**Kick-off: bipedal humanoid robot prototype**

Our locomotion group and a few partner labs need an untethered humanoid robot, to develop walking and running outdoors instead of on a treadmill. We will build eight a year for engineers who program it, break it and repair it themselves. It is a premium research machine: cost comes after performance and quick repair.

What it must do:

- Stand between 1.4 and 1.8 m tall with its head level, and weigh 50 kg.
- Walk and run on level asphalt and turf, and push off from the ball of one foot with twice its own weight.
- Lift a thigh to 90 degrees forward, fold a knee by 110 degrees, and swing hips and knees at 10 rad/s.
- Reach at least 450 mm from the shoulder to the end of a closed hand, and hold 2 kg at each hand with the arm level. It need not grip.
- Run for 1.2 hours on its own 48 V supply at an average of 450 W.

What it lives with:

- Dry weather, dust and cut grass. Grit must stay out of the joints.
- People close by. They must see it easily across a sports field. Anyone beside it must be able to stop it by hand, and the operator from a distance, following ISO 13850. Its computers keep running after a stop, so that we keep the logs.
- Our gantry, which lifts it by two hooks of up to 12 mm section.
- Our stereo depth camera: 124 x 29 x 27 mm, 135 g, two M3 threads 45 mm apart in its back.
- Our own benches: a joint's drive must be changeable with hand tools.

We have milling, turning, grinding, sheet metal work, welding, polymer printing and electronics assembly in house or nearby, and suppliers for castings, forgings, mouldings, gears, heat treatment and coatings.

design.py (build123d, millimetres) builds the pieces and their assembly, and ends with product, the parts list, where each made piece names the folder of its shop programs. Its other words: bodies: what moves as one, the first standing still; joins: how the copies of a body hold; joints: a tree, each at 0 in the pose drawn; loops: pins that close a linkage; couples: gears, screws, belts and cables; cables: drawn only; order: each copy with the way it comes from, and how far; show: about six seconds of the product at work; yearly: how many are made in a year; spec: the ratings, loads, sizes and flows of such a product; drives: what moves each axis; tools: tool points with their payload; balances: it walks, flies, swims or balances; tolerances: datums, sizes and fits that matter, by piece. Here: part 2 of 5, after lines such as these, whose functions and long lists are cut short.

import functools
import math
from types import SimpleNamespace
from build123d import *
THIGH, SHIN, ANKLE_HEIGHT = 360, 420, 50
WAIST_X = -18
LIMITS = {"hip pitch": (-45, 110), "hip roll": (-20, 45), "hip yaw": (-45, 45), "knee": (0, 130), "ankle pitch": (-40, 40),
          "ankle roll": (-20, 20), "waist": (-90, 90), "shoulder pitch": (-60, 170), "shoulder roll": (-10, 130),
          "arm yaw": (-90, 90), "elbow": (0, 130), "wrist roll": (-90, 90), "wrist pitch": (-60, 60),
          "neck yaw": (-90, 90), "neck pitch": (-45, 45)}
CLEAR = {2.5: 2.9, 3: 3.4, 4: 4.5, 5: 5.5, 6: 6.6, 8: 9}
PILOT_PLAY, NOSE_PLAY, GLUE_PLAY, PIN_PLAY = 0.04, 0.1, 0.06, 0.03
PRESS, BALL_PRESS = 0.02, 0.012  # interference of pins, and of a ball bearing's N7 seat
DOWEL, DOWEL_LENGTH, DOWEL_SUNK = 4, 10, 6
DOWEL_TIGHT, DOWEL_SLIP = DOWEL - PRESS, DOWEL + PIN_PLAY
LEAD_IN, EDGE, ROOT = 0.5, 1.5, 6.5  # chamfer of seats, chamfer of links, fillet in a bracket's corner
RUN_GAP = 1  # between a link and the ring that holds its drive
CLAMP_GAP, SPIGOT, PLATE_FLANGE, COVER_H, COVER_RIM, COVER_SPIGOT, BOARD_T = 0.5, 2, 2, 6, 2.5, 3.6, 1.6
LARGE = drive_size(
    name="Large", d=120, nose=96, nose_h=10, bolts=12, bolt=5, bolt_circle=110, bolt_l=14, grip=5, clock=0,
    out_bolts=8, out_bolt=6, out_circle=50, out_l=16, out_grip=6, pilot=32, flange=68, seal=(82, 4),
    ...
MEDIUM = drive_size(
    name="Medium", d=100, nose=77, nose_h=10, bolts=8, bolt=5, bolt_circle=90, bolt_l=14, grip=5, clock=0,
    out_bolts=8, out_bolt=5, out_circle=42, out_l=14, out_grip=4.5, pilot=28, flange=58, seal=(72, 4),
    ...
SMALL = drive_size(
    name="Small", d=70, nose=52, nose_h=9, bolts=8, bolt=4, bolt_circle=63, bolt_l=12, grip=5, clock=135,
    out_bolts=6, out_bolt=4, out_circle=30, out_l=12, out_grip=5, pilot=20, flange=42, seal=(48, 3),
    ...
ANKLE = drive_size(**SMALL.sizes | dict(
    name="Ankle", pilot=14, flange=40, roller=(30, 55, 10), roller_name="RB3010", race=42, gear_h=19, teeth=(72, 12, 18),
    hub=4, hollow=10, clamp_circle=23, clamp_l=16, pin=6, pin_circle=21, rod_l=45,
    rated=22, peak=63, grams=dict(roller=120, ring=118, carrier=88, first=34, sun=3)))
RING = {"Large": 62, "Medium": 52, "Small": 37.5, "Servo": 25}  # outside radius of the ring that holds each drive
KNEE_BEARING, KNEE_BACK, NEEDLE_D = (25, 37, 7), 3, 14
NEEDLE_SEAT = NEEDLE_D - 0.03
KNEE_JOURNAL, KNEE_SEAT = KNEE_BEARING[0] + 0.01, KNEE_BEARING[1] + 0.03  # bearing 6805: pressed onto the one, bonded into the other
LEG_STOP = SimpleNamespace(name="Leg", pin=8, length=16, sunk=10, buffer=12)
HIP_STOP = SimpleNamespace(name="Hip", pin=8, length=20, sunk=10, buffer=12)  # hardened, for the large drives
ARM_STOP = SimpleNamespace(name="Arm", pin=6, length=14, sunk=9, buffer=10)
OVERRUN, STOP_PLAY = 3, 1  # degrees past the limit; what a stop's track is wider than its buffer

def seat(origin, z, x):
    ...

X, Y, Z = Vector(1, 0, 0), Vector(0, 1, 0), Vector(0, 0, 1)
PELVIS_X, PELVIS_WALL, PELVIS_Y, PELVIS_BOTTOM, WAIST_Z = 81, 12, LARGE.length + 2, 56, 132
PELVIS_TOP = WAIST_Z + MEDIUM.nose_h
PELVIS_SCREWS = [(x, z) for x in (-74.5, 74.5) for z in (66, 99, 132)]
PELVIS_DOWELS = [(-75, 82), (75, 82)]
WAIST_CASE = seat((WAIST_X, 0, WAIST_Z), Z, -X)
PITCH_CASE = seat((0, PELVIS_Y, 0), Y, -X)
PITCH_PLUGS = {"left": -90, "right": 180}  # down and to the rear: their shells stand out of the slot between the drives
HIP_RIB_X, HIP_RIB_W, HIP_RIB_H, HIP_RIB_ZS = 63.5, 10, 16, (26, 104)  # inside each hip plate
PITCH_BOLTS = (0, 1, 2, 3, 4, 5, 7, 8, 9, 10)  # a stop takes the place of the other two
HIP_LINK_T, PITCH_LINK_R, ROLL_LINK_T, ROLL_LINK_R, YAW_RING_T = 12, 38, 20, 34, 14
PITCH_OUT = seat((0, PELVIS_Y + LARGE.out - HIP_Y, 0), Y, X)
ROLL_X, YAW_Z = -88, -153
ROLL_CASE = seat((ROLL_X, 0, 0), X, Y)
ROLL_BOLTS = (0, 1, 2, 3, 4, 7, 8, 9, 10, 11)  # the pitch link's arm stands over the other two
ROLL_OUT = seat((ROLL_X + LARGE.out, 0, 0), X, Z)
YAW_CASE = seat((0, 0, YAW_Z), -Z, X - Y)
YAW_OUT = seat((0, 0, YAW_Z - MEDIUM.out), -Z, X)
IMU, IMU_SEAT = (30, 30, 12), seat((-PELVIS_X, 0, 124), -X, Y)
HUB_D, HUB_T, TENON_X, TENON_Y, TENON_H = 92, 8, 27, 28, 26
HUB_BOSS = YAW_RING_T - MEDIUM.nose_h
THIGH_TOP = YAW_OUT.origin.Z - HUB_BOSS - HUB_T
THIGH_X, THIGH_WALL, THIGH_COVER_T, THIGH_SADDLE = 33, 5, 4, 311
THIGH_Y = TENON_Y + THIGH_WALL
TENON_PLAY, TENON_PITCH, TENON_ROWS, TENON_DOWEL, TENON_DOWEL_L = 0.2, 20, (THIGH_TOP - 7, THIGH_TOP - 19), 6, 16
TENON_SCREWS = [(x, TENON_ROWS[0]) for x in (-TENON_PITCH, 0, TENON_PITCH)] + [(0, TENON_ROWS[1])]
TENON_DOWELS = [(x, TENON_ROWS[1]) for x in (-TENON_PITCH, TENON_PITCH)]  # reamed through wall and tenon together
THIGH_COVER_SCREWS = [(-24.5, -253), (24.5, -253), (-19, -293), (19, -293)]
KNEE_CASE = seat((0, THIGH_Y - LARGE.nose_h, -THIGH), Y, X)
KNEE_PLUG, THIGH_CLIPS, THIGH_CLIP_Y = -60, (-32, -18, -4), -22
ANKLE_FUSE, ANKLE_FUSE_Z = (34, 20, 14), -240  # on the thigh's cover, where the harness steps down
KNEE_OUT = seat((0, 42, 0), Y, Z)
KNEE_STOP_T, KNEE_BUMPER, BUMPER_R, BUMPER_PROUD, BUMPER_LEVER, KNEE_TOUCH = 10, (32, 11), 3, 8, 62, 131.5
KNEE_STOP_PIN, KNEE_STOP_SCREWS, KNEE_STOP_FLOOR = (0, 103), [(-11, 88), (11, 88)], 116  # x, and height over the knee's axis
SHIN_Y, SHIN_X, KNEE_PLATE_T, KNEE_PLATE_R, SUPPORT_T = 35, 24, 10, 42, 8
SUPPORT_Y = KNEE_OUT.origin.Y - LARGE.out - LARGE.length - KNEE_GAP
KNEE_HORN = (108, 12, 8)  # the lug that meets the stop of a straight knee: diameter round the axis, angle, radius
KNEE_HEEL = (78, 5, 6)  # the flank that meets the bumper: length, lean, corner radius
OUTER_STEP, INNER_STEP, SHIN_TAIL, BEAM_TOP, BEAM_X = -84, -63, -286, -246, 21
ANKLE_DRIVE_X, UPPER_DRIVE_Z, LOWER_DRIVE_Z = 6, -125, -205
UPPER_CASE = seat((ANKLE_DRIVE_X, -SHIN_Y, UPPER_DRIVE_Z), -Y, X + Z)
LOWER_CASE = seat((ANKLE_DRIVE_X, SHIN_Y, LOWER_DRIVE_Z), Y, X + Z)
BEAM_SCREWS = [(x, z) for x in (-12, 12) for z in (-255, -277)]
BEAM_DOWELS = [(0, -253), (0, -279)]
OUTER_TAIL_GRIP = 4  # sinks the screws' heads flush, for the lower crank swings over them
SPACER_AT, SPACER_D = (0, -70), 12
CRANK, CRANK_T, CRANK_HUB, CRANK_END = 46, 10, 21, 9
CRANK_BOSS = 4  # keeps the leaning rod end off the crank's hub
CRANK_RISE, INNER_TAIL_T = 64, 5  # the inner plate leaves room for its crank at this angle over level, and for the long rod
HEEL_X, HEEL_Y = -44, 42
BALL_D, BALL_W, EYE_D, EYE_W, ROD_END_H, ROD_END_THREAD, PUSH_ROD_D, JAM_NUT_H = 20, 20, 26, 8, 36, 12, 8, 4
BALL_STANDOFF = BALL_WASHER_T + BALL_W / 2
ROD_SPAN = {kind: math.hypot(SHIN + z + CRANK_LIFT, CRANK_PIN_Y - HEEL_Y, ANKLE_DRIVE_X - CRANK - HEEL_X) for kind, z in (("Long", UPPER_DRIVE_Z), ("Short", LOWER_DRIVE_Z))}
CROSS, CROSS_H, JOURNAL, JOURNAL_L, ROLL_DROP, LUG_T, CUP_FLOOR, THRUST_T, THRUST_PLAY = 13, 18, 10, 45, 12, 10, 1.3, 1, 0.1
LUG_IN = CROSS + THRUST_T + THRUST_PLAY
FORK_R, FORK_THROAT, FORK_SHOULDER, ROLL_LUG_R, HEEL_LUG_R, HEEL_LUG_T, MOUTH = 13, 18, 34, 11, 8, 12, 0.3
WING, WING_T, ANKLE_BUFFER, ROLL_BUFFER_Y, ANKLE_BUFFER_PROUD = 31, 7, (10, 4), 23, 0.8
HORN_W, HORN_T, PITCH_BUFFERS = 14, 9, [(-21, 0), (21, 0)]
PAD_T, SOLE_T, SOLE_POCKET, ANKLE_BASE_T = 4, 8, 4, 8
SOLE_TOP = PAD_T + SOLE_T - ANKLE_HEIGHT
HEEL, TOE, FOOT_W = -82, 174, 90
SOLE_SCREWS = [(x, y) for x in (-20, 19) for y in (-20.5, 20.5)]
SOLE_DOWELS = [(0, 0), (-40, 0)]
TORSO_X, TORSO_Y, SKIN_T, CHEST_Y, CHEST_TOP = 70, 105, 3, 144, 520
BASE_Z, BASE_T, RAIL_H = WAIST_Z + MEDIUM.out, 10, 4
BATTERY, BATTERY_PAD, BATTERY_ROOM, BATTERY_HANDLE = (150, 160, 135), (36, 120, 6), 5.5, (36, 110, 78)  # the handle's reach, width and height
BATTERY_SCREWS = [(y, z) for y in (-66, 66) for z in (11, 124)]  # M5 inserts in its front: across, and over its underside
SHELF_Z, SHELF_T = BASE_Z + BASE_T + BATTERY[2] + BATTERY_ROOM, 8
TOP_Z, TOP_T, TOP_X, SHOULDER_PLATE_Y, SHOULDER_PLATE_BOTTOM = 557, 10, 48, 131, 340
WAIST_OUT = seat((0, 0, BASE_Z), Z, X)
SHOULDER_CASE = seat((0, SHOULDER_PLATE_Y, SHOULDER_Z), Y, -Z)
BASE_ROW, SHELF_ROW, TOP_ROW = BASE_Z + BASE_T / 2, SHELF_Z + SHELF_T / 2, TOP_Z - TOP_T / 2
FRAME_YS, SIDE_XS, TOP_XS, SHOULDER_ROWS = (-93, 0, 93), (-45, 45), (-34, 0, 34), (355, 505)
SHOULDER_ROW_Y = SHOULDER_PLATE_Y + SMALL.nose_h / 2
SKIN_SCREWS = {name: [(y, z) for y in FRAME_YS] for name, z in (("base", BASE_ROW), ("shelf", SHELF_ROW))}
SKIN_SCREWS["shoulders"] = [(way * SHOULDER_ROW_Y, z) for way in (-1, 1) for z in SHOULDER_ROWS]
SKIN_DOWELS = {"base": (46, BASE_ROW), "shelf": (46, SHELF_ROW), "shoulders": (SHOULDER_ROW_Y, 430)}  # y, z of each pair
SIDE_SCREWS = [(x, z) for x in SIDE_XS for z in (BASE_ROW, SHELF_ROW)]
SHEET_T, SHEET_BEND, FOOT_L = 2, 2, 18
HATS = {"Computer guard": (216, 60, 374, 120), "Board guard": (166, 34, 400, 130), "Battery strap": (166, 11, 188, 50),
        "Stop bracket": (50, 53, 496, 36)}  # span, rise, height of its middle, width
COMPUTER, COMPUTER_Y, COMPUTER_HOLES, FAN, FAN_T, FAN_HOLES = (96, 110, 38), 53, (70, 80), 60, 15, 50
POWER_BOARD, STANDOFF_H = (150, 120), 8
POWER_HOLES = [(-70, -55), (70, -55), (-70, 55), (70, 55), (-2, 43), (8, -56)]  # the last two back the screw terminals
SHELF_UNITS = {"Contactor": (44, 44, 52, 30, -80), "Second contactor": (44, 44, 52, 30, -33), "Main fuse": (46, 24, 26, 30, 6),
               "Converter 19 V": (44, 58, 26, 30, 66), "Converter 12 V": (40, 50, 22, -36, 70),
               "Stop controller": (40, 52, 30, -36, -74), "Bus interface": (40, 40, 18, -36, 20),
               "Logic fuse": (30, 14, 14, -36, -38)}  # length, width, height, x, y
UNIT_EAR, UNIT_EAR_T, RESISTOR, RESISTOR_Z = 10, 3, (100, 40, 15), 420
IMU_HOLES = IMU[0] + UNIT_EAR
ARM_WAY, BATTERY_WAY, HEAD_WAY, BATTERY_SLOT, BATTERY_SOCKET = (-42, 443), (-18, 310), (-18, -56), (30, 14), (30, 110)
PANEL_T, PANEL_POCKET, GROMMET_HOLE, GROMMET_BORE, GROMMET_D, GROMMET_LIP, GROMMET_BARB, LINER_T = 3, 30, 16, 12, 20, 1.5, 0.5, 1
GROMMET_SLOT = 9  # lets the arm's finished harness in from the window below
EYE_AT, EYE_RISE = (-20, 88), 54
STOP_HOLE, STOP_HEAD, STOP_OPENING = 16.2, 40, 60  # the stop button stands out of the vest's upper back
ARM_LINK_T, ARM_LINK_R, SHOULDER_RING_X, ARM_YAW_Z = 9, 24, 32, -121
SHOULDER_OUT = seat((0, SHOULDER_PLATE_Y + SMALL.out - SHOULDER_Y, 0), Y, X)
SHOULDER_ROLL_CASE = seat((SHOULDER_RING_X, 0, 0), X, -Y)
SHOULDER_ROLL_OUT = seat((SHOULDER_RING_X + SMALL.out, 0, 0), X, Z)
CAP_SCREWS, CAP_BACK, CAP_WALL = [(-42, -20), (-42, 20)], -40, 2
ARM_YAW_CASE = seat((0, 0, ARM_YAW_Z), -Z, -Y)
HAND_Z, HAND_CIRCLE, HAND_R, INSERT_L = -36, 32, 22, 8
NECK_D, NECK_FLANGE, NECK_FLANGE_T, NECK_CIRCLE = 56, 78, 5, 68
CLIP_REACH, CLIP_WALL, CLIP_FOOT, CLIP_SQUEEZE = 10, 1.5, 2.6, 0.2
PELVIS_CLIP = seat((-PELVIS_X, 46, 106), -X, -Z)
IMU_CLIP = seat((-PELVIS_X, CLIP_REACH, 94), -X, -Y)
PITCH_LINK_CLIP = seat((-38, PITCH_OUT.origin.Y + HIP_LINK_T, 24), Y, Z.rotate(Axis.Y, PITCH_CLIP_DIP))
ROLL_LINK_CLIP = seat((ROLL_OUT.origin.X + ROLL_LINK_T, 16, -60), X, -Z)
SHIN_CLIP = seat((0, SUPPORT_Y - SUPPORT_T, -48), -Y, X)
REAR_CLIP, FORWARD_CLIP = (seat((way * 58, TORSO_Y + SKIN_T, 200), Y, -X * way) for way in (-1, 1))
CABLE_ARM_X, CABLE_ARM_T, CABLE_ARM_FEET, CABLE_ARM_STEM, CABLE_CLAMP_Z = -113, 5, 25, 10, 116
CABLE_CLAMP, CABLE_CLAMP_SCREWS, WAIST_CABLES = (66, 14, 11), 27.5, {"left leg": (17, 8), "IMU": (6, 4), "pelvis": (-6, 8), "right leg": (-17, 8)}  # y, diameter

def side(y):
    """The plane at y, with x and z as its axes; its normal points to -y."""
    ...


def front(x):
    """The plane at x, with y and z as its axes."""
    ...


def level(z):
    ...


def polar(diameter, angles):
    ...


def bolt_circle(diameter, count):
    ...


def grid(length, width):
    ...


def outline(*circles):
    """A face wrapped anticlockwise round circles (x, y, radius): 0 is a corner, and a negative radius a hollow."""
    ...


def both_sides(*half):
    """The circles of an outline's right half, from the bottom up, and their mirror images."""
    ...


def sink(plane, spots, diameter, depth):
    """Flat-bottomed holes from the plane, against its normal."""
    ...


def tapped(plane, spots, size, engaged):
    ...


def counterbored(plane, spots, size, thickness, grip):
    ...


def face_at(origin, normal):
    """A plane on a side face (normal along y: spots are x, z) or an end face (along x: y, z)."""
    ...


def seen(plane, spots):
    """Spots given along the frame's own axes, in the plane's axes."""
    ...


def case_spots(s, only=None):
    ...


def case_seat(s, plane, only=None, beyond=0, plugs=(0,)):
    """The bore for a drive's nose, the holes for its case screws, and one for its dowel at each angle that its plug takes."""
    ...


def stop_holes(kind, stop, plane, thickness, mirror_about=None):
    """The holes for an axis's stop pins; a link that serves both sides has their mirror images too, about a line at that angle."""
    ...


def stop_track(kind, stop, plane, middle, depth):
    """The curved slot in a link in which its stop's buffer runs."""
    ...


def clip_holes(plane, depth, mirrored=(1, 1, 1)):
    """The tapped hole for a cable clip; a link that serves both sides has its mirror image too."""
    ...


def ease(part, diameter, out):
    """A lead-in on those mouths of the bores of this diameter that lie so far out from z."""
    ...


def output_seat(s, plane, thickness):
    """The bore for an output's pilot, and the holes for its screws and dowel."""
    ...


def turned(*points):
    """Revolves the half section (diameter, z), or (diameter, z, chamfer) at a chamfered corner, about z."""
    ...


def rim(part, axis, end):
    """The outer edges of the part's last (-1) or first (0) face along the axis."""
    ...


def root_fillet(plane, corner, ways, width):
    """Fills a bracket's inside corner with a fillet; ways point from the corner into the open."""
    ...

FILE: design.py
# ======== Pelvis and legs
def make_pelvis():
    with BuildPart() as part:
        with BuildSketch(side(0)):
            add(outline(*both_sides((PELVIS_X, PELVIS_BOTTOM, 0), (PELVIS_X, PELVIS_TOP, 0))))
            add(outline(*both_sides((PELVIS_X - PELVIS_WALL, PELVIS_BOTTOM, 0), (PELVIS_X - PELVIS_WALL, WAIST_Z, 0))), mode=Mode.SUBTRACT)
        extrude(amount=PELVIS_Y, both=True)
        with Locations((0, 0, PELVIS_BOTTOM)):  # the way for the waist drive's plug
            Box(2 * PELVIS_X, 104, 30, align=(Align.CENTER, Align.CENTER, Align.MIN), mode=Mode.SUBTRACT)
        with BuildSketch(level(WAIST_Z)):  # the walls are thinner between their screws
            RectangleRounded(2 * PELVIS_X - PELVIS_WALL, 112, 10)
        extrude(amount=PELVIS_BOTTOM - WAIST_Z, mode=Mode.SUBTRACT)
        with BuildSketch(level(PELVIS_TOP)):
            add(outline((57, -46, 10), (57, 46, 10), (34, 46, 10), (WAIST_X, 0, -58), (34, -46, 10)))
        extrude(amount=-MEDIUM.nose_h, mode=Mode.SUBTRACT)
        case_seat(MEDIUM, WAIST_CASE)
        stop_holes("waist", LEG_STOP, WAIST_CASE, MEDIUM.nose_h)
        for way in (Y, -Y):
            end = face_at(way * PELVIS_Y, way)
            tapped(end, seen(end, PELVIS_SCREWS), 5, 9)
            sink(end, seen(end, PELVIS_DOWELS), DOWEL_TIGHT, DOWEL_SUNK + 1)
        clip_holes(PELVIS_CLIP, PELVIS_WALL / 2, (1, -1, 1))
        clip_holes(IMU_CLIP, PELVIS_WALL / 2)
        sink(IMU_SEAT, [(-IMU_HOLES / 2, 0), (IMU_HOLES / 2, 0)], 4, PELVIS_WALL / 2)
    return part.part


def make_hip_plate():
    outside, corner = PELVIS_Y + LARGE.nose_h, 6
    face = face_at(Y * outside, Y)
    with BuildPart() as part:
        with BuildSketch(side(outside)):
            add(outline(*both_sides((0, 0, RING["Large"]), (PELVIS_X - corner, PELVIS_BOTTOM + corner, corner), (PELVIS_X - corner, PELVIS_TOP - corner, corner))))
            add(outline(*both_sides((0, 0, -75), (42, 80, 10), (42, 120, 10))), mode=Mode.SUBTRACT)
        extrude(amount=LARGE.nose_h)
        with BuildSketch(side(PELVIS_Y)):  # two ribs carry the leg's sideways moment from the ring up past the pelvis's screws
            for way in (-1, 1):
                add(outline(*[(way * HIP_RIB_X, z, HIP_RIB_W / 2) for z in HIP_RIB_ZS]))
        extrude(amount=HIP_RIB_H)
        case_seat(LARGE, PITCH_CASE, PITCH_BOLTS, plugs=PITCH_PLUGS.values())
        stop_holes("hip pitch", HIP_STOP, PITCH_CASE, LARGE.nose_h, 90)
        counterbored(face, seen(face, PELVIS_SCREWS), 5, LARGE.nose_h, 5)
        sink(face, seen(face, PELVIS_DOWELS), DOWEL_SLIP, LARGE.nose_h)
    return part.part


def make_hip_pitch_link():
    inside = PITCH_OUT.origin.Y
    with BuildPart() as part:
        with BuildSketch(side(inside + HIP_LINK_T)):
            add(outline((0, 0, PITCH_LINK_R), (ROLL_X, PITCH_LINK_R, 0), (ROLL_X, -PITCH_LINK_R, 0)))
        extrude(amount=HIP_LINK_T)
        with BuildSketch(front(ROLL_X)):
            add(outline((0, 0, RING["Large"]), (inside, PITCH_LINK_R, 0), (inside, -PITCH_LINK_R, 0)))
        extrude(amount=LARGE.nose_h)
        root_fillet(level(0), (ROLL_X + LARGE.nose_h, inside + HIP_LINK_T), (1, 1), 2 * PITCH_LINK_R)
        output_seat(LARGE, PITCH_OUT, HIP_LINK_T)
        case_seat(LARGE, ROLL_CASE, ROLL_BOLTS, ROOT, plugs=(90, 270))
        # Wider counterbores, for a drill that reaches past the arm
        sink(ROLL_CASE.offset(LARGE.nose_h + ROOT), case_spots(LARGE, ROLL_BOLTS), 10, LARGE.nose_h + ROOT - LARGE.grip)
        stop_holes("hip roll", HIP_STOP, ROLL_CASE, LARGE.nose_h)
        clip_holes(PITCH_LINK_CLIP, 8, (1, 1, -1))
    return part.part


def make_hip_roll_link():
    """Rolled inward past its limit, its waist meets the pitch link's arm."""
    back, bottom, half, waist = ROLL_OUT.origin.X, YAW_Z - YAW_RING_T, 38, 28
    with BuildPart() as part:
        with BuildSketch(front(back)):
            add(outline(*both_sides((half, bottom, 0), (half - 30, -112, 30), (waist + 40, -50, -40), (0, 0, ROLL_LINK_R))))
            add(outline((0, -122, 13), (0, -82, 9.5)), mode=Mode.SUBTRACT)
        extrude(amount=ROLL_LINK_T)
        with BuildSketch(level(bottom)):
            add(outline((0, 0, RING["Medium"]), (back, half, 0), (back, -half, 0)))
        extrude(amount=YAW_RING_T)
        root_fillet(side(0), (back + ROLL_LINK_T, YAW_Z), (1, 1), 2 * half)
        output_seat(LARGE, ROLL_OUT, ROLL_LINK_T)
        case_seat(MEDIUM, YAW_CASE, beyond=HUB_BOSS, plugs=(0, -90))
        stop_holes("hip yaw", LEG_STOP, YAW_CASE, YAW_RING_T)
        clip_holes(ROLL_LINK_CLIP, 8, (1, -1, 1))
    return part.part


def make_thigh_hub():
    with BuildPart() as part:
        with BuildSketch(level(THIGH_TOP)):
            Circle(HUB_D / 2)
        extrude(amount=HUB_T)
        with BuildSketch(level(THIGH_TOP + HUB_T)):
            Circle(MEDIUM.flange / 2 + 1)
        extrude(amount=HUB_BOSS)
        stop_track("hip yaw", LEG_STOP, level(THIGH_TOP), 180, HUB_T)
        with BuildSketch(level(THIGH_TOP)):
            RectangleRounded(2 * TENON_X - TENON_PLAY, 2 * TENON_Y, 2)
        extrude(amount=-TENON_H)
        output_seat(MEDIUM, YAW_OUT, HUB_BOSS + HUB_T + TENON_H)
        for way in (Y, -Y):
            flank = face_at(way * TENON_Y, way)
            tapped(flank, seen(flank, TENON_SCREWS), 5, 7.5)
            sink(flank, seen(flank, TENON_DOWELS), TENON_DOWEL - PRESS, TENON_DOWEL_L - THIGH_COVER_T + 0.5)
    return part.part


def thigh_outline():
    return outline(*both_sides((0, -THIGH, RING["Large"]), (45, -287, -20), (THIGH_X - 30, -202, 30), (THIGH_X, THIGH_TOP, 0)))


def thigh_channel():
    return outline(*both_sides((11, -283, ROOT), (TENON_X - 20, -202, 20), (TENON_X, THIGH_TOP, 0)))


def thigh_clip(down=0, way=1):
    """The seat of a cable clip, so far down from the middle of the thigh's tapered front (1) or back (-1)."""
    flank = max(thigh_outline().edges().filter_by(GeomType.LINE), key=lambda edge: (round(edge.length), edge.center().X))
    run = flank.tangent_at(0.5)
    middle = flank.center() - run * math.copysign(down, down * run.Y)
    return seat((way * middle.X, THIGH_CLIP_Y, middle.Y), (way * abs(run.Y), 0, -abs(run.X)), -Y)


def knee_room():
    """What the thigh leaves free for the knee drive."""
    with BuildSketch() as room:
        with Locations((0, -THIGH)):
            Circle(LARGE.d / 2 + RUN_GAP)
        with Locations((0, -THIGH_SADDLE)):
            Rectangle(2 * LARGE.d, LARGE.d, align=(Align.CENTER, Align.MAX))
    return room.sketch


def make_thigh():
    outside, inside = face_at(Y * THIGH_Y, Y), face_at(-Y * TENON_Y, -Y)
    with BuildPart() as part:
        with BuildSketch(side(THIGH_Y)):
            add(thigh_outline())
        extrude(amount=THIGH_Y + TENON_Y)
        chamfer(rim(part, Axis.Y, -1), 1)
        extrude(side(KNEE_CASE.origin.Y) * knee_room(), amount=2 * THIGH_Y, mode=Mode.SUBTRACT)
        with BuildSketch(side(THIGH_Y - KNEE_STOP_T)):
            add(thigh_channel())
        extrude(amount=2 * TENON_Y, mode=Mode.SUBTRACT)
        with BuildSketch(side(TENON_Y)) as thin:  # the wall is left thicker only under the knee's stop
            add(thigh_channel())
            with Locations((0, KNEE_STOP_FLOOR - THIGH)):
                Rectangle(2 * THIGH_X, THIGH, align=(Align.CENTER, Align.MIN), mode=Mode.INTERSECT)
            fillet(thin.vertices().group_by(Axis.Y)[0], ROOT)
        extrude(amount=KNEE_STOP_T - THIGH_WALL, mode=Mode.SUBTRACT)
        sink(outside, seen(outside, [(x, z - THIGH) for x, z in KNEE_STOP_SCREWS]), 5, KNEE_STOP_T)
        sink(outside, seen(outside, [(KNEE_STOP_PIN[0], KNEE_STOP_PIN[1] - THIGH)]), HIP_STOP.pin - PRESS, KNEE_STOP_T)
        case_seat(LARGE, KNEE_CASE, plugs=(KNEE_PLUG, 180 - KNEE_PLUG))
        stop_holes("knee", HIP_STOP, KNEE_CASE, LARGE.nose_h, 90)
        sink(outside, seen(outside, TENON_SCREWS), CLEAR[5], THIGH_WALL)
        sink(outside, seen(outside, TENON_DOWELS), TENON_DOWEL - PRESS, THIGH_WALL)
        tapped(inside, THIGH_COVER_SCREWS, 3, 6)
        for way in (1, -1):
            for down in THIGH_CLIPS:
                sink(thigh_clip(down, way), [(0, 0)], 3, 10)
    return part.part


def make_thigh_cover():
    face = side(-TENON_Y - THIGH_COVER_T)
    with BuildPart() as part:
        with BuildSketch(side(-TENON_Y)):
            add(thigh_outline())
            add(knee_room(), mode=Mode.SUBTRACT)
        extrude(amount=THIGH_COVER_T)
        sink(face, TENON_SCREWS, CLEAR[5], THIGH_COVER_T)
        sink(face, TENON_DOWELS, TENON_DOWEL - PRESS, THIGH_COVER_T)
        sink(face, THIGH_COVER_SCREWS, CLEAR[3], THIGH_COVER_T)
        sink(face, ankle_fuse_holes(), 4, THIGH_COVER_T)
    return part.part


def ankle_fuse_holes():
    return [(0, ANKLE_FUSE_Z + end * (ANKLE_FUSE[0] + UNIT_EAR) / 2) for end in (-1, 1)]


def off_flank(knee, along, out):
    """A point x, z by the shin's rear flank, from the knee's axis: so far along the flank and out from it, with the knee bent by that angle."""
    turn, out = math.radians(knee - KNEE_HEEL[1]), KNEE_PLATE_R + out
    return -along * math.sin(turn) - out * math.cos(turn), out * math.sin(turn) - along * math.cos(turn)


def bumper_seat():
    return Pos(*off_flank(KNEE_TOUCH, BUMPER_LEVER, KNEE_BUMPER[1] / 2)) * Rot(0, 0, 90 + KNEE_HEEL[1] - KNEE_TOUCH)


def make_knee_stop():
    """Flat, with the knee's axis at the origin and y up the thigh. Its dowel lies in line with the blow."""
    reach = KNEE_BUMPER[0] / 2 + 2.5
    lips = [(*off_flank(KNEE_TOUCH, BUMPER_LEVER + end * reach, BUMPER_PROUD + 1.5), 1.5) for end in (1, -1)]
    with BuildPart() as part:
        with BuildSketch():
            add(outline(*lips, (*KNEE_STOP_SCREWS[1], 7), (*KNEE_STOP_PIN, 10)))
            with Locations(bumper_seat()):
                RectangleRounded(KNEE_BUMPER[0] + 0.2, KNEE_BUMPER[1], BUMPER_R, mode=Mode.SUBTRACT)
        extrude(amount=KNEE_STOP_T)
        sink(level(KNEE_STOP_T), KNEE_STOP_SCREWS, CLEAR[5], KNEE_STOP_T)
        sink(level(KNEE_STOP_T), [KNEE_STOP_PIN], HIP_STOP.pin + PIN_PLAY, KNEE_STOP_T)
    return part.part


def make_knee_bumper():
    with BuildPart() as part:
        with BuildSketch():
            RectangleRounded(*KNEE_BUMPER, BUMPER_R)
        extrude(amount=KNEE_STOP_T)
    return part.part


def shin_strip(top, drive_z):
    """The outline of a shin plate below its step, round the ring of one ankle drive."""
    ring, blend, corner = (ANKLE_DRIVE_X, drive_z, RING["Small"]), 20, 8
    return outline((-SHIN_X, top, 0), (-SHIN_X - blend, drive_z + 40, -blend), ring, (-BEAM_X - blend, drive_z - 42, -blend),
                   (corner - BEAM_X, SHIN_TAIL + corner, corner), (BEAM_X - corner, SHIN_TAIL + corner, corner),
                   (BEAM_X + blend, drive_z - 47, -blend), ring, (SHIN_X + blend, drive_z + 45, -blend), (SHIN_X, top, 0))


def shin_plate_holes(way, spacer_face, spacer_thickness):
    tail = face_at(way * (SHIN_Y + SMALL.nose_h), way)
    counterbored(tail, seen(tail, BEAM_SCREWS), 5, SMALL.nose_h, OUTER_TAIL_GRIP if way == Y else INNER_TAIL_T)
    if way == Y:  # the knee's support bearing places the inner plate
        sink(tail, seen(tail, BEAM_DOWELS), DOWEL_SLIP, SMALL.nose_h)
    counterbored(spacer_face, seen(spacer_face, [SPACER_AT]), 5, spacer_thickness, 5)


def make_outer_shin_plate(right=False):
    knee, tongue = KNEE_OUT.origin.Y, (0, OUTER_STEP - 12, SHIN_X)
    hub, horn = (0, 0, KNEE_PLATE_R), (*polar(KNEE_HORN[0], KNEE_HORN[1:2])[0], KNEE_HORN[2])
    throat = (*polar(2 * KNEE_PLATE_R + 16, [KNEE_HORN[1] + 18])[0], -7)
    heel = (*off_flank(0, KNEE_HEEL[0], -KNEE_HEEL[2]), KNEE_HEEL[2])
    with BuildPart() as part:
        with BuildSketch(side(knee + KNEE_PLATE_T)):  # the horn meets the pin when the knee is straight, the heel the bumper when it is folded
            add(outline(tongue, (SHIN_X + 60, -88, -60), horn, throat, hub, heel))
        extrude(amount=KNEE_PLATE_T)
        chamfer(rim(part, Axis.Y, -1), EDGE)
        with BuildSketch(side(knee)):
            add(outline(*both_sides(tongue, (SHIN_X, OUTER_STEP, 0))))
        extrude(amount=knee - SHIN_Y)
        with BuildSketch(side(SHIN_Y + SMALL.nose_h)):
            add(shin_strip(OUTER_STEP, LOWER_DRIVE_Z))
        extrude(amount=SMALL.nose_h)
        output_seat(LARGE, KNEE_OUT, KNEE_PLATE_T)
        case_seat(ANKLE, LOWER_CASE, plugs=(0, 90))
        shin_plate_holes(Y, face_at(Y * (knee + KNEE_PLATE_T), Y), KNEE_PLATE_T)
        if right:
            mirror(about=Plane.XZ, mode=Mode.REPLACE)
    return part.part


def make_inner_shin_plate(right=False):
    outside, corner = SUPPORT_Y - SUPPORT_T, (SHIN_X - 8, INNER_STEP - 6, 8)
    crank_end = Vector(ANKLE_DRIVE_X, UPPER_DRIVE_Z) + polar(2 * CRANK, [180 - CRANK_RISE])[0]
    with BuildPart() as part:
        with BuildSketch(side(SUPPORT_Y)) as support:
            add(outline(*both_sides(corner, (0, 0, SHIN_X))))
            with Locations(crank_end):  # the crank's end swings into the step
                Circle(CRANK_END + RUN_GAP, mode=Mode.SUBTRACT)
            fillet(support.vertices().sort_by_distance(crank_end)[:2], 2)
        extrude(amount=SUPPORT_T)
        chamfer(rim(part, Axis.Y, 0), 1)
        with BuildSketch(side(-SHIN_Y)):
            add(outline(*both_sides(corner, (SHIN_X, INNER_STEP, 0))))
        extrude(amount=-SHIN_Y - SUPPORT_Y)
        with BuildSketch(side(-SHIN_Y)):
            add(shin_strip(INNER_STEP, UPPER_DRIVE_Z))
        extrude(amount=SMALL.nose_h)
        with Locations((0, -SHIN_Y - INNER_TAIL_T, BEAM_TOP)):  # the long rod passes over the tail
            Box(2 * SHIN_X, SMALL.nose_h, BEAM_TOP - SHIN_TAIL, align=(Align.CENTER, Align.MAX, Align.MAX), mode=Mode.SUBTRACT)
        sink(face_at(Y * SUPPORT_Y, Y), [(0, 0)], KNEE_SEAT, KNEE_BEARING[2])
        sink(face_at(Y * SUPPORT_Y, Y), [(0, 0)], KNEE_BEARING[1] - 4, SUPPORT_T)
        case_seat(ANKLE, UPPER_CASE, plugs=(0, 90))
        shin_plate_holes(-Y, side(outside), -SHIN_Y - outside)
        clip_holes(SHIN_CLIP, SUPPORT_T)
        if right:
            mirror(about=Plane.XZ, mode=Mode.REPLACE)
    return part.part


def fork_gap(top):
    """The room between the fork's lugs, up to this height over the pitch axis."""
    return outline(*both_sides((LUG_IN, -3 * FORK_R, 0), (LUG_IN - ROOT, top - ROOT, ROOT)))


def make_shin_beam():
    fork = LUG_IN + LUG_T
    with BuildPart() as part:
        with BuildSketch(side(0)):
            add(outline(*both_sides((0, -SHIN, FORK_R), (BEAM_X - 15, SHIN_TAIL - 10, 15), (BEAM_X, BEAM_TOP, 0))))
        extrude(amount=SHIN_Y, both=True)
        with BuildSketch(front(0)):
            add(outline(*both_sides((fork, -SHIN - 2 * FORK_R, 0), (fork - 15, FORK_SHOULDER - SHIN, 15), (49, -356, -30), (49, -334, -30), (SHIN_Y - 15, SHIN_TAIL - 4, 15), (SHIN_Y, BEAM_TOP, 0))))
            with Locations((0, -SHIN)):
                add(fork_gap(FORK_THROAT), mode=Mode.SUBTRACT)
            with Locations((0, -348)):
                SlotOverall(86, 27, rotation=90, mode=Mode.SUBTRACT)
            with Locations((0, -276)):
                RectangleRounded(42, 48, 10, mode=Mode.SUBTRACT)
        extrude(amount=BEAM_X, both=True, mode=Mode.INTERSECT)
        for way in (-1, 1):  # the throat is bevelled to the cross's top at each pitch stop
            with BuildSketch(Pos(0, 0, -SHIN) * Rot(0, way * (LIMITS["ankle pitch"][1] + OVERRUN), 0) * front(0).location):
                add(fork_gap(CROSS_H / 2))
            extrude(amount=2 * BEAM_X, both=True, mode=Mode.SUBTRACT)
        sink(side(-SHIN_Y), [(0, -SHIN)], NEEDLE_SEAT, 2 * SHIN_Y)
        ease(part, NEEDLE_SEAT, fork)
        for way in (Y, -Y):
            flank = face_at(way * SHIN_Y, way)
            tapped(flank, seen(flank, BEAM_SCREWS), 5, 9)
            sink(flank, seen(flank, BEAM_DOWELS), DOWEL_TIGHT, DOWEL_SUNK + 1)
    return part.part


SPACER_L = KNEE_OUT.origin.Y + SHIN_Y


def make_shin_spacer():
    with BuildPart() as part:
        turned((0, 0), (SPACER_D, 0, LEAD_IN), (SPACER_D, SPACER_L, LEAD_IN), (0, SPACER_L))
        for end in (level(SPACER_L), level(0).reverse()):
            tapped(end, [(0, 0)], 5, 9)
    return part.part


def make_crank():
    with BuildPart() as part:
        with BuildSketch():
            add(outline((0, 0, CRANK_HUB), (CRANK, 0, CRANK_END)))
        extrude(amount=CRANK_T)
        output_seat(ANKLE, Plane.XY, CRANK_T)
        with BuildSketch(level(CRANK_T)):
            with Locations((CRANK, 0)):
                Circle(CRANK_END - 1)
        extrude(amount=CRANK_BOSS)
        sink(level(CRANK_T + CRANK_BOSS), [(CRANK, 0)], 8, CRANK_T + CRANK_BOSS)
    return part.part


PUSH_ROD_THREAD = 22

def push_rod_length(kind):
    return ROD_SPAN[kind] - 2 * (ROD_END_H - ROD_END_THREAD)


def make_push_rod(kind):
    with BuildPart() as part:
        turned((0, 0), (PUSH_ROD_D, 0, 0.8), (PUSH_ROD_D, push_rod_length(kind), 0.8), (0, push_rod_length(kind)))
    return part.part


def make_rod_end():
    """The housing of a female rod end: the ball's centre at the origin, the shank along z."""
    with BuildPart() as part:
        with BuildSketch(side(0)):
            Circle(EYE_D / 2)
        extrude(amount=EYE_W / 2, both=True)
        chamfer(part.edges().filter_by(GeomType.CIRCLE), 1)
        turned((0, 11), (EYE_W - 1, 11), (EYE_W - 1, 14), (12, 20), (12, ROD_END_H - 5), (14, ROD_END_H - 5), (14, ROD_END_H, LEAD_IN), (0, ROD_END_H))
        Sphere(BALL_D / 2 + 0.03, rotation=(90, 0, 0), mode=Mode.SUBTRACT)
        sink(level(ROD_END_H), [(0, 0)], PUSH_ROD_D, ROD_END_THREAD + 4)
    return part.part


def make_rod_ball():
    """The ball of a rod end, with the long necks that let it tilt by 35 degrees."""
    with BuildPart() as part:
        Sphere(BALL_D / 2)
        Cylinder(5.2, BALL_W)
        Box(BALL_D + 1, BALL_D + 1, BALL_W, mode=Mode.INTERSECT)
        Hole(4.02)
    return part.part


def make_ankle_cross():
    bottom, landing = -CROSS_H / 2 - ROLL_DROP, SOLE_TOP + ANKLE_BASE_T + ROLL_DROP
    with BuildPart() as part:
        with BuildSketch(level(CROSS_H / 2)):
            RectangleRounded(2 * CROSS, 2 * CROSS, 4)
        extrude(amount=-CROSS_H - ROLL_DROP)
        with BuildSketch(level(CROSS_H / 2)):
            SlotCenterToCenter(math.dist(*PITCH_BUFFERS), HORN_W)
        extrude(amount=-HORN_T)
        sink(level(CROSS_H / 2), PITCH_BUFFERS, ANKLE_BUFFER[0] + 1, ANKLE_BUFFER[1] - ANKLE_BUFFER_PROUD)
        with BuildSketch(level(bottom)):
            RectangleRounded(2 * CROSS, 2 * WING, 2)
        extrude(amount=WING_T)
        for way in (-1, 1):  # each wing's tip is bevelled to the bracket's face at the stop
            with Locations(Pos(0, 0, -ROLL_DROP) * Rot(way * (LIMITS["ankle roll"][1] + OVERRUN), 0, 0) * Pos(0, 0, landing)):
                Box(3 * CROSS, 3 * WING, CROSS_H, align=(Align.CENTER, Align.CENTER, Align.MAX), mode=Mode.SUBTRACT)
        sink(side(-CROSS), [(0, 0)], JOURNAL - PRESS, 2 * CROSS)
        sink(front(CROSS), [(0, -ROLL_DROP)], JOURNAL - PRESS, 2 * CROSS)
        ease(part, JOURNAL - PRESS, CROSS)
    return part.part


def make_ankle_bracket():
    base, half, lug = SOLE_TOP + ANKLE_BASE_T, HEEL_Y - BALL_W / 2, HEEL_Y - BALL_STANDOFF
    with BuildPart() as part:
        with BuildSketch(level(SOLE_TOP)):
            add(outline((HEEL_X - HEEL_LUG_R, -half, 0), (22, 6 - half, 6), (22, half - 6, 6), (HEEL_X - HEEL_LUG_R, half, 0)))
        extrude(amount=ANKLE_BASE_T)
        for x in (LUG_IN, -LUG_IN - LUG_T):
            with BuildSketch(front(x)):
                add(outline(*both_sides((ROLL_LUG_R, base, 0), (0, -ROLL_DROP, ROLL_LUG_R))))
            extrude(amount=LUG_T)
        for y in (lug, HEEL_LUG_T - lug):
            with BuildSketch(side(y)):
                add(outline((HEEL_X + HEEL_LUG_R, base, 0), (HEEL_X, 0, HEEL_LUG_R), (HEEL_X - HEEL_LUG_R, base, 0)))
            extrude(amount=HEEL_LUG_T)
        sink(front(LUG_IN + LUG_T), [(0, -ROLL_DROP)], NEEDLE_SEAT, 2 * (LUG_IN + LUG_T))
        ease(part, NEEDLE_SEAT, LUG_IN + LUG_T)
        sink(side(-half), [(HEEL_X, 0)], 8, 2 * half)
        counterbored(level(base), SOLE_SCREWS, 5, ANKLE_BASE_T, 5)
        sink(level(base), [(0, way * ROLL_BUFFER_Y) for way in (-1, 1)], ANKLE_BUFFER[0] + 1, ANKLE_BUFFER[1] - ANKLE_BUFFER_PROUD)
        sink(level(SOLE_TOP).reverse(), SOLE_DOWELS, DOWEL_SLIP, DOWEL_LENGTH - DOWEL_SUNK + 0.7)
    return part.part


def foot_outline():
    return outline((HEEL + 32, 0, 32), (95, 0, FOOT_W / 2), (TOE - 28, 0, 28), (95, 0, FOOT_W / 2))


def make_sole_plate():
    with BuildPart() as part:
        with BuildSketch(level(SOLE_TOP)):
            add(foot_outline())
        extrude(amount=-SOLE_T)
        chamfer(rim(part, Axis.Z, -1), 4)
        with BuildSketch(level(SOLE_TOP - SOLE_T)):  # two pockets under the toes, which the pad covers
            for way in (-1, 1):
                add(outline((75, way * 19, 14), (100, way * 19.5, 15), (150, way * 11.5, 7), (100, way * 19.5, 15)))
        extrude(amount=SOLE_POCKET, mode=Mode.SUBTRACT)
        sink(level(SOLE_TOP), SOLE_SCREWS, 5, SOLE_T)
        sink(level(SOLE_TOP), SOLE_DOWELS, DOWEL_TIGHT, DOWEL_SUNK + 0.5)
    return part.part


def make_sole_pad():
    with BuildPart() as part:
        with BuildSketch():
            add(foot_outline())
        extrude(amount=PAD_T)
    return part.part


# ======== Torso
def dowel_pair(name):
    y, z = SKIN_DOWELS[name]
    return [(y, z), (-y, z)]


def frame_edge_holes(name):
    """Tapped holes in the four edges of the base or the shelf, and two dowel holes in the front one."""
    row = SKIN_DOWELS[name][1]
    sink(front(TORSO_X), dowel_pair(name), DOWEL_TIGHT, DOWEL_SUNK + 1)
    for way in (X, -X, Y, -Y):
        edge = face_at(way * (TORSO_X if way.X else TORSO_Y), way)
        tapped(edge, seen(edge, [(u, row) for u in (FRAME_YS if way.X else SIDE_XS)]), 4, 7)


def make_torso_base():
    floor = BASE_Z + BASE_T
    with BuildPart() as part:
        with BuildSketch(level(BASE_Z)):
            RectangleRounded(2 * TORSO_X, 2 * TORSO_Y, 3)
        extrude(amount=BASE_T + RAIL_H)
        with BuildSketch(level(floor)):  # the battery slides between two rails
            Rectangle(2 * TORSO_X, BATTERY[1] + 1)
        extrude(amount=RAIL_H, mode=Mode.SUBTRACT)
        with BuildSketch(level(floor)):
            with Locations((0, -75), (0, 75)):
                RectangleRounded(112, 34, ROOT)
            with Locations((-43, -42), (-43, 42)):
                RectangleRounded(26, 20, ROOT)
        extrude(amount=BASE_T, both=True, mode=Mode.SUBTRACT)
        stop_track("waist", LEG_STOP, level(BASE_Z), 0, LEG_STOP.length - LEG_STOP.sunk - 0.5)
        output_seat(MEDIUM, WAIST_OUT, BASE_T)
        frame_edge_holes("base")
        back = face_at(-X * TORSO_X, -X)
        tapped(back, seen(back, cable_arm_holes()), 4, 8)
    return part.part


def unit_holes(name):
    length, _, _, x, y = SHELF_UNITS[name]
    return [(x + end * (length + UNIT_EAR) / 2, y) for end in (-1, 1)]


def make_torso_shelf():
    top = level(SHELF_Z + SHELF_T)
    with BuildPart() as part:
        with BuildSketch(level(SHELF_Z)):
            RectangleRounded(2 * TORSO_X, 2 * TORSO_Y, 3)
            for x, width in ((30, 40), (-36, 30)):
                with Locations((x, -55), (x, 55)):
                    RectangleRounded(width, 74, ROOT, mode=Mode.SUBTRACT)
        extrude(amount=SHELF_T)
        sink(top, [spot for name in SHELF_UNITS for spot in unit_holes(name)], 4, SHELF_T)
        frame_edge_holes("shelf")
    return part.part


def make_torso_top():
    top = level(TOP_Z)
    with BuildPart() as part:
        with BuildSketch(top):
            Rectangle(2 * TOP_X, 2 * SHOULDER_PLATE_Y)
        extrude(amount=-TOP_T)
        sink(top, [(0, 0)], 30, TOP_T)
        sink(top, [HEAD_WAY], GROMMET_HOLE, TOP_T)
        with BuildSketch(top.offset(-PANEL_T)):
            with Locations((0, -56), (0, 56)):
                RectangleRounded(82, PANEL_POCKET, ROOT)
        extrude(amount=-TOP_T, mode=Mode.SUBTRACT)
        with BuildSketch(top):
            with Locations((18, -97), (18, 97)):
                RectangleRounded(46, 40, ROOT)
        extrude(amount=-TOP_T, mode=Mode.SUBTRACT)
        sink(top, bolt_circle(NECK_CIRCLE, 4), 4, TOP_T)
        sink(top, [(EYE_AT[0], way * EYE_AT[1]) for way in (-1, 1)], 8, TOP_T)
        for way in (Y, -Y):
            end = face_at(way * SHOULDER_PLATE_Y, way)
            tapped(end, seen(end, [(x, TOP_ROW) for x in TOP_XS]), 5, 7)
    return part.part


def make_shoulder_plate():
    face, ways = face_at(Y * (SHOULDER_PLATE_Y + SMALL.nose_h), Y), [(-ARM_WAY[0], ARM_WAY[1]), ARM_WAY]
    with BuildPart() as part:
        with BuildSketch(side(face.origin.Y)):
            add(outline(*both_sides((TORSO_X - 6, SHOULDER_PLATE_BOTTOM + 6, 6), (TORSO_X - 10, CHEST_TOP - 4, 10), (TOP_X - 6, TOP_Z - 6, 6))))
        extrude(amount=SMALL.nose_h)
        with BuildSketch(side(face.origin.Y - PANEL_T)):
            with Locations((0, 402)):
                RectangleRounded(116, 108, ROOT)
        extrude(amount=SMALL.nose_h, mode=Mode.SUBTRACT)
        with BuildSketch(side(face.origin.Y)):
            with Locations((0, 388)):
                RectangleRounded(116, 80, ROOT)
            with Locations((-49, 490), (49, 490)):
                SlotOverall(54, 16, rotation=90)
            with Locations(*ways):
                Rectangle(GROMMET_SLOT, GROMMET_D, align=(Align.CENTER, Align.MAX))
        extrude(amount=SMALL.nose_h, mode=Mode.SUBTRACT)
        sink(face, seen(face, ways), GROMMET_HOLE, SMALL.nose_h)
        case_seat(SMALL, SHOULDER_CASE)
        stop_holes("shoulder pitch", ARM_STOP, SHOULDER_CASE, SMALL.nose_h, 0)
        sink(face, seen(face, [(x, TOP_ROW) for x in TOP_XS]), CLEAR[5], SMALL.nose_h)
        for way in (X, -X):
            edge = face_at(way * TORSO_X, way)
            tapped(edge, seen(edge, [(SHOULDER_ROW_Y, z) for z in SHOULDER_ROWS]), 4, 7)
            sink(edge, seen(edge, [SKIN_DOWELS["shoulders"]]), DOWEL_TIGHT, DOWEL_SUNK + 1)
    return part.part


def hat_holes(name):
    """Where a bent guard's feet are screwed to the chest or back plate: y, z."""
    span, _, height, width = HATS[name]
    return [(y, height + z) for y, z in grid(span + 2 * SHEET_T + FOOT_L + 2, width - 20)]


def computer_holes():
    return [(way * COMPUTER_Y + y, HATS["Computer guard"][2] + z) for way in (-1, 1) for y, z in grid(*COMPUTER_HOLES)]


def power_board_holes():
    return [(y, HATS["Board guard"][2] + z) for y, z in POWER_HOLES]


def battery_holes():
    return [(y, BASE_Z + BASE_T + z) for y, z in BATTERY_SCREWS]


def skin_outline():
    return outline(*both_sides((TORSO_Y - 4, BASE_Z + 4, 4), (TORSO_Y + 20, 262, -20), (CHEST_Y - 20, 322, 20), (CHEST_Y - 8, CHEST_TOP - 8, 8)))


def resistor_holes():
    return [(end * (RESISTOR[0] + UNIT_EAR) / 2, RESISTOR_Z) for end in (-1, 1)]


def skin_holes(*names):
    """The screw holes of chest or back plate, and a reamed hole and a slot for each pair of dowels."""
    sink(level(SKIN_T), sum(SKIN_SCREWS.values(), []), CLEAR[4], SKIN_T)
    sink(level(SKIN_T), [dowel_pair(name)[0] for name in names], DOWEL_SLIP, SKIN_T)
    with BuildSketch() as slots:
        with Locations(*[dowel_pair(name)[1] for name in names]):
            SlotOverall(DOWEL + 3, DOWEL + 0.2)
    extrude(slots.sketch, amount=SKIN_T, mode=Mode.SUBTRACT)


def make_chest_plate():
    """Flat, as it is cut: x is the torso's y, and y its z. Base, shelf and shoulders are dowelled to it, and the battery is bolted to it."""
    with BuildPart() as part:
        with BuildSketch():
            add(skin_outline())
            with Locations((-47, 220.5), (47, 220.5)):
                RectangleRounded(78, 96, 12, mode=Mode.SUBTRACT)
            with Locations((0, 322), (0, 490)):
                SlotOverall(170, 30, mode=Mode.SUBTRACT)
            with Locations((0, 371)):
                RectangleRounded(112, 42, 12, mode=Mode.SUBTRACT)
            with Locations((-116, 400), (116, 400)):
                SlotOverall(110, 22, rotation=90, mode=Mode.SUBTRACT)
        extrude(amount=SKIN_T)
        skin_holes(*SKIN_DOWELS)
        sink(level(SKIN_T), hat_holes("Board guard") + resistor_holes(), 4, SKIN_T)
        sink(level(SKIN_T), power_board_holes(), 3, SKIN_T)
        sink(level(SKIN_T), battery_holes(), CLEAR[5], SKIN_T)
    return part.part


def make_back_plate():
    """Flat, as it is cut; the battery passes through its window."""
    with BuildPart() as part:
        with BuildSketch():
            add(skin_outline())
            with Locations((0, BASE_Z + BASE_T + BATTERY[2] / 2 + 0.5)):
                RectangleRounded(BATTERY[1] + 4, BATTERY[2] + 2, 2, mode=Mode.SUBTRACT)
            with Locations((-58, 456), (58, 456)):
                RectangleRounded(100, 38, 14, mode=Mode.SUBTRACT)
            with Locations((-COMPUTER_Y, HATS["Computer guard"][2]), (COMPUTER_Y, HATS["Computer guard"][2])):
                RectangleRounded(76, 60, 14, mode=Mode.SUBTRACT)
            with Locations((0, HATS["Stop bracket"][2])):
                SlotOverall(36, 20, mode=Mode.SUBTRACT)
            with Locations((-BATTERY_WAY[0], BATTERY_WAY[1])):
                SlotOverall(*BATTERY_SLOT, mode=Mode.SUBTRACT)
        extrude(amount=SKIN_T)
        skin_holes("shoulders")
        sink(level(SKIN_T), computer_holes() + cable_arm_holes(), CLEAR[4], SKIN_T)
        sink(level(SKIN_T), hat_holes("Computer guard") + hat_holes("Battery strap") + hat_holes("Stop bracket"), 4, SKIN_T)
    return part.part


def make_side_plate():
    """Flat, as it is cut: x is the torso's x, and y its z."""
    with BuildPart() as part:
        with BuildSketch():
            with Locations((0, (BASE_ROW + SHELF_ROW) / 2)):
                RectangleRounded(2 * TORSO_X - 2, SHELF_ROW - BASE_ROW + BASE_T, 5)
                RectangleRounded(96, 116, 18, mode=Mode.SUBTRACT)
        extrude(amount=SKIN_T)
        sink(level(SKIN_T), SIDE_SCREWS, CLEAR[4], SKIN_T)
        sink(level(SKIN_T), [(at.origin.X, at.origin.Z) for at in (REAR_CLIP, FORWARD_CLIP)], 3, SKIN_T)
    return part.part


def guard_openings(name):
    """The round holes in a guard's crown: x, y, diameter."""
    if name == "Computer guard":
        return [(way * COMPUTER_Y + x, y, d) for way in (-1, 1) for x, y, d in [(0, 0, FAN - 4), *[(*spot, CLEAR[4]) for spot in grid(FAN_HOLES, FAN_HOLES)]]]
    if name == "Board guard":
        return [(x, y, 8) for x in range(-54, 55, 18) for y in (-36, -18, 0, 18, 36)]
    return [(0, 0, STOP_HOLE)] if name == "Stop bracket" else []


def make_hat(name):
    """A guard or strap bent to a hat section: its feet on z = 0, the span along x."""
    span, rise, height, width = HATS[name]
    leg, foot, inner, outer = span / 2, span / 2 + SHEET_T + FOOT_L, SHEET_BEND, SHEET_BEND + SHEET_T
    with BuildPart() as part:
        with BuildSketch(side(0)):
            add(outline(*both_sides((leg - inner, rise - inner, -inner), (leg + outer, outer, outer), (foot, 0, 0), (foot, SHEET_T, 0),
                                    (leg + outer, outer, -inner), (leg - inner, rise - inner, outer))))
        extrude(amount=width / 2, both=True)
        sink(level(SHEET_T), [(y, z - height) for y, z in hat_holes(name)], CLEAR[4], SHEET_T)
        for x, y, diameter in guard_openings(name):
            sink(level(rise + SHEET_T), [(x, y)], diameter, SHEET_T)
    return part.part


def make_power_board():
    with BuildPart() as part:
        with BuildSketch():
            RectangleRounded(*POWER_BOARD, 3)
            with Locations(*POWER_HOLES):
                Circle(1.6, mode=Mode.SUBTRACT)
        extrude(amount=BOARD_T)
    return part.part


def make_foam_pad(length, width, thickness):
    with BuildPart() as part:
        with BuildSketch():
            RectangleRounded(length, width, 4)
        extrude(amount=thickness)
    return part.part


def clip_rise(d):
    return d / 2 + CLIP_WALL + 0.1


def make_cable_clip(d):
    """A P-clip, closed a little under its cable's diameter: its screw along z, the cable along y."""
    with BuildPart() as part:
        with BuildSketch(side(0)):
            Rectangle(CLIP_REACH, CLIP_FOOT, align=Align.MIN)
            Rectangle(4, CLIP_FOOT, align=(Align.MAX, Align.MIN))
            with Locations((CLIP_REACH, clip_rise(d))):
                Circle(d / 2 + CLIP_WALL)
                Circle((d - CLIP_SQUEEZE) / 2, mode=Mode.SUBTRACT)
        extrude(amount=4, both=True)
        sink(level(CLIP_FOOT), [(0, 0)], CLEAR[3], CLIP_FOOT)
    return part.part


def cable_arm_holes():
    return [(way * CABLE_ARM_FEET, BASE_ROW) for way in (-1, 1)]


def cable_clamp_holes():
    return [(way * CABLE_CLAMP_SCREWS, CABLE_CLAMP_Z) for way in (-1, 1)]


def make_cable_arm():
    """It lies under the battery's way, and its cross bar swings outside the pelvis's corners."""
    foot, top, inner = -TORSO_X - SKIN_T, BASE_Z + BASE_T - 1, CABLE_ARM_X + CABLE_ARM_T
    toe, half, low, high = CABLE_ARM_FEET + 6, CABLE_CLAMP[0] / 2, CABLE_CLAMP_Z - CABLE_CLAMP[1] / 2, CABLE_CLAMP_Z + CABLE_CLAMP[1] / 2
    with BuildPart() as part:
        with BuildSketch(level(BASE_Z)):
            with Locations((foot, 0)):
                Rectangle(CABLE_ARM_T, 2 * toe, align=(Align.MAX, Align.CENTER))
                Rectangle(foot - CABLE_ARM_X, 2 * CABLE_ARM_STEM, align=(Align.MAX, Align.CENTER))
                Circle(5, mode=Mode.SUBTRACT)  # room for the back plate's middle screw
        extrude(amount=top - BASE_Z)
        with BuildSketch(front(CABLE_ARM_X)):
            add(outline(*both_sides((half - 3, low + 3, 3), (half - 3, high - 3, 3), (CABLE_ARM_STEM + ROOT, high + ROOT, -ROOT), (CABLE_ARM_STEM, top, 0))))
        extrude(amount=CABLE_ARM_T)
        fillet([e for e in part.edges().filter_by(Axis.Z) if abs(e.center().X - foot + CABLE_ARM_T) < 0.01 and abs(e.center().Y) < toe - 1], 4.5)
        sink(front(foot), cable_arm_holes(), CLEAR[4], CABLE_ARM_T)
        sink(front(inner), cable_clamp_holes(), 4, CABLE_ARM_T)
    return part.part


def make_cable_clamp():
    """Its face on the cable arm is x = 0. The grooves are a little shallower than their cables, and flare at both ends."""
    length, height, depth = CABLE_CLAMP
    with BuildPart() as part:
        with BuildSketch(level(0)):
            RectangleRounded(depth, length, 1.5, align=(Align.MAX, Align.CENTER))
            for y, d in WAIST_CABLES.values():
                with Locations((0, y)):
                    SlotOverall(2 * (d - CLIP_SQUEEZE), d, mode=Mode.SUBTRACT)
        extrude(amount=height / 2, both=True)
        chamfer([edge for end in (0, -1) for edge in rim(part, Axis.Z, end) if edge.center().X < -1e-3], 0.6)
        sink(front(0), [(y, 0) for y, _ in cable_clamp_holes()], CLEAR[4], depth)
    return part.part


def make_grommet():
    """The panel's face is z = 0."""
    back = -PANEL_T - GROMMET_LIP
    with BuildPart() as part:
        turned((GROMMET_BORE, GROMMET_LIP, LEAD_IN), (GROMMET_D, GROMMET_LIP, 1), (GROMMET_D, 0), (GROMMET_HOLE, 0), (GROMMET_HOLE, -PANEL_T),
               (GROMMET_HOLE + 2 * GROMMET_BARB, -PANEL_T), (GROMMET_HOLE - 1, back), (GROMMET_BORE, back, LEAD_IN))
    return part.part


def make_slot_liner():
    """Covers the cut edge where the battery's cable passes the back plate."""
    with BuildPart() as part:
        with BuildSketch():
            SlotOverall(*BATTERY_SLOT)
            offset(amount=-LINER_T, mode=Mode.SUBTRACT)
        extrude(amount=SKIN_T)
    return part.part


def make_standoff():
    """A hexagon standoff, male below and female above."""
    with BuildPart() as part:
        with BuildSketch():
            RegularPolygon(2.75, 6, major_radius=False)
        extrude(amount=STANDOFF_H)
        Cylinder(1.5, 6, align=(Align.CENTER, Align.CENTER, Align.MAX))
        sink(level(STANDOFF_H), [(0, 0)], 3, 6)
    return part.part


def make_battery():
    with BuildPart() as part:
        Box(*BATTERY, align=(Align.CENTER, Align.CENTER, Align.MIN))
        fillet(part.edges(), 4)
        with Locations((-BATTERY[0] / 2, *BATTERY_SOCKET)):  # its power socket
            Box(8, 30, 14, align=(Align.MAX, Align.CENTER, Align.CENTER))
        reach, width, height = BATTERY_HANDLE
        with BuildSketch(level(height)):  # its handle, above the strap
            with Locations((-BATTERY[0] / 2, 0)):
                RectangleRounded(2 * reach + 16, width + 16, 18)
                RectangleRounded(2 * reach, width, 10, mode=Mode.SUBTRACT)
        extrude(amount=7, both=True)
        sink(front(BATTERY[0] / 2), BATTERY_SCREWS, 5, 12)
    return part.part


def make_eared_unit(length, width, height):
    """A boxed electrical unit with a mounting ear at each end."""
    with BuildPart() as part:
        Box(length, width, height, align=(Align.CENTER, Align.CENTER, Align.MIN))
        fillet(part.edges().filter_by(Axis.Z), min(length, width) / 6)
        with BuildSketch():
            SlotOverall(length + 2 * UNIT_EAR, UNIT_EAR)
        extrude(amount=UNIT_EAR_T)
        sink(level(UNIT_EAR_T), [(end * (length + UNIT_EAR) / 2, 0) for end in (-1, 1)], CLEAR[4], UNIT_EAR_T)
    return part.part


def make_computer():
    with BuildPart() as part:
        Box(*COMPUTER, align=(Align.CENTER, Align.CENTER, Align.MIN))
        fillet(part.edges().filter_by(Axis.Z), 5)
        with BuildSketch(level(COMPUTER[2])):  # its cooling fins
            with GridLocations(8, 0, 10, 1):
                Rectangle(5, COMPUTER[1])
        extrude(amount=-10, mode=Mode.SUBTRACT)
        tapped(level(0).reverse(), grid(*COMPUTER_HOLES), 4, 6)
    return part.part


def make_fan():
    with BuildPart() as part:
        with BuildSketch():
            RectangleRounded(FAN, FAN, 4)
            Circle(FAN / 2 - 2, mode=Mode.SUBTRACT)
            Circle(12)
            with PolarLocations(20, 7):
                Rectangle(20, 3)
        extrude(amount=FAN_T)
        sink(level(FAN_T), grid(FAN_HOLES, FAN_HOLES), 4, FAN_T)
    return part.part


def make_stop_button():
    """A mushroom button for a 16 mm hole; the panel's face is z = 0."""
    with BuildPart() as part:
        turned((0, -34), (15, -34), (15, -16), (16, -16), (16, 0), (22, 0), (22, 4), (12, 6), (12, 14), (STOP_HEAD, 14), (STOP_HEAD, 24, 5), (0, 24))
    return part.part


def make_lifting_eye():
    with BuildPart() as part:
        with Locations(side(0)), Locations((0, EYE_RISE)):
            Torus(13.5, 3.5)
        turned((0, -TOP_T), (8, -TOP_T, 0.6), (8, 0), (18, 0), (18, 4), (10, 8), (10, EYE_RISE - 19), (5, EYE_RISE - 13.5), (0, EYE_RISE - 13.5))
    return part.part


# ======== Arms
def make_shoulder_bracket():
    inside, face = SHOULDER_OUT.origin.Y, SHOULDER_RING_X + SMALL.nose_h
    with BuildPart() as part:
        with BuildSketch(side(inside + ARM_LINK_T)):
            add(outline((0, 0, ARM_LINK_R), (face, -ARM_LINK_R, 0), (face, ARM_LINK_R, 0)))
        extrude(amount=ARM_LINK_T)
        with BuildSketch(front(SHOULDER_RING_X)):
            add(outline((0, 0, RING["Small"]), (inside, ARM_LINK_R, 0), (inside, -ARM_LINK_R, 0)))
        extrude(amount=SMALL.nose_h)
        root_fillet(level(0), (SHOULDER_RING_X, inside + ARM_LINK_T), (-1, 1), 2 * ARM_LINK_R)
        output_seat(SMALL, SHOULDER_OUT, ARM_LINK_T)
        case_seat(SMALL, SHOULDER_ROLL_CASE)
        counterbored(front(face), CAP_SCREWS, 4, SMALL.nose_h, 5)
    return part.part


def make_shoulder_cap():
    """A smooth barrel over the roll drive, open toward the torso for its plug."""
    edge, radius = -47, RING["Small"] + 0.5
    with BuildPart() as part:
        with BuildSketch(front(CAP_BACK)):
            add(outline((0, 0, radius), (edge, 29, 0), (edge, -29, 0)))
        extrude(amount=SHOULDER_RING_X - CAP_BACK)
        fillet([e for e in rim(part, Axis.X, 0) if e.center().Y > edge + 1], 10)
        with BuildSketch(front(CAP_BACK + CAP_WALL)):
            add(outline((0, 0, radius - CAP_WALL), (edge - 1, 29 - CAP_WALL, 0), (edge - 1, CAP_WALL - 29, 0)))
        room = extrude(amount=SHOULDER_RING_X - CAP_BACK, mode=Mode.PRIVATE)
        add(room.fillet(10 - CAP_WALL, [e for e in rim(room, Axis.X, 0) if e.center().Y > edge]), mode=Mode.SUBTRACT)
        with BuildSketch(front(SHOULDER_RING_X)):
            for y, z in CAP_SCREWS:
                add(outline((y, z, 4.8), (y + 0.5, 1.25 * z, 4.3)))
        extrude(amount=-INSERT_L - 4)
        sink(front(SHOULDER_RING_X), CAP_SCREWS, 5, INSERT_L + 2)
    return part.part


def make_shoulder_link():
    back, bottom = SHOULDER_ROLL_OUT.origin.X, ARM_YAW_Z - SMALL.nose_h
    with BuildPart() as part:
        with BuildSketch(front(back)):
            add(outline(*both_sides((ARM_LINK_R, bottom, 0), (0, 0, ARM_LINK_R))))
            with Locations((0, -66)):
                SlotOverall(64, 16, rotation=90, mode=Mode.SUBTRACT)
        extrude(amount=ARM_LINK_T)
        with BuildSketch(level(bottom)):
            add(outline((0, 0, RING["Small"]), (back + ARM_LINK_T, -ARM_LINK_R, 0), (back + ARM_LINK_T, ARM_LINK_R, 0)))
        extrude(amount=SMALL.nose_h)
        root_fillet(side(0), (back, ARM_YAW_Z), (-1, 1), 2 * ARM_LINK_R)
        output_seat(SMALL, SHOULDER_ROLL_OUT, ARM_LINK_T)
        case_seat(SMALL, ARM_YAW_CASE, plugs=(0, 180))
        stop_holes("arm yaw", ARM_STOP, ARM_YAW_CASE, SMALL.nose_h, 90)
    return part.part
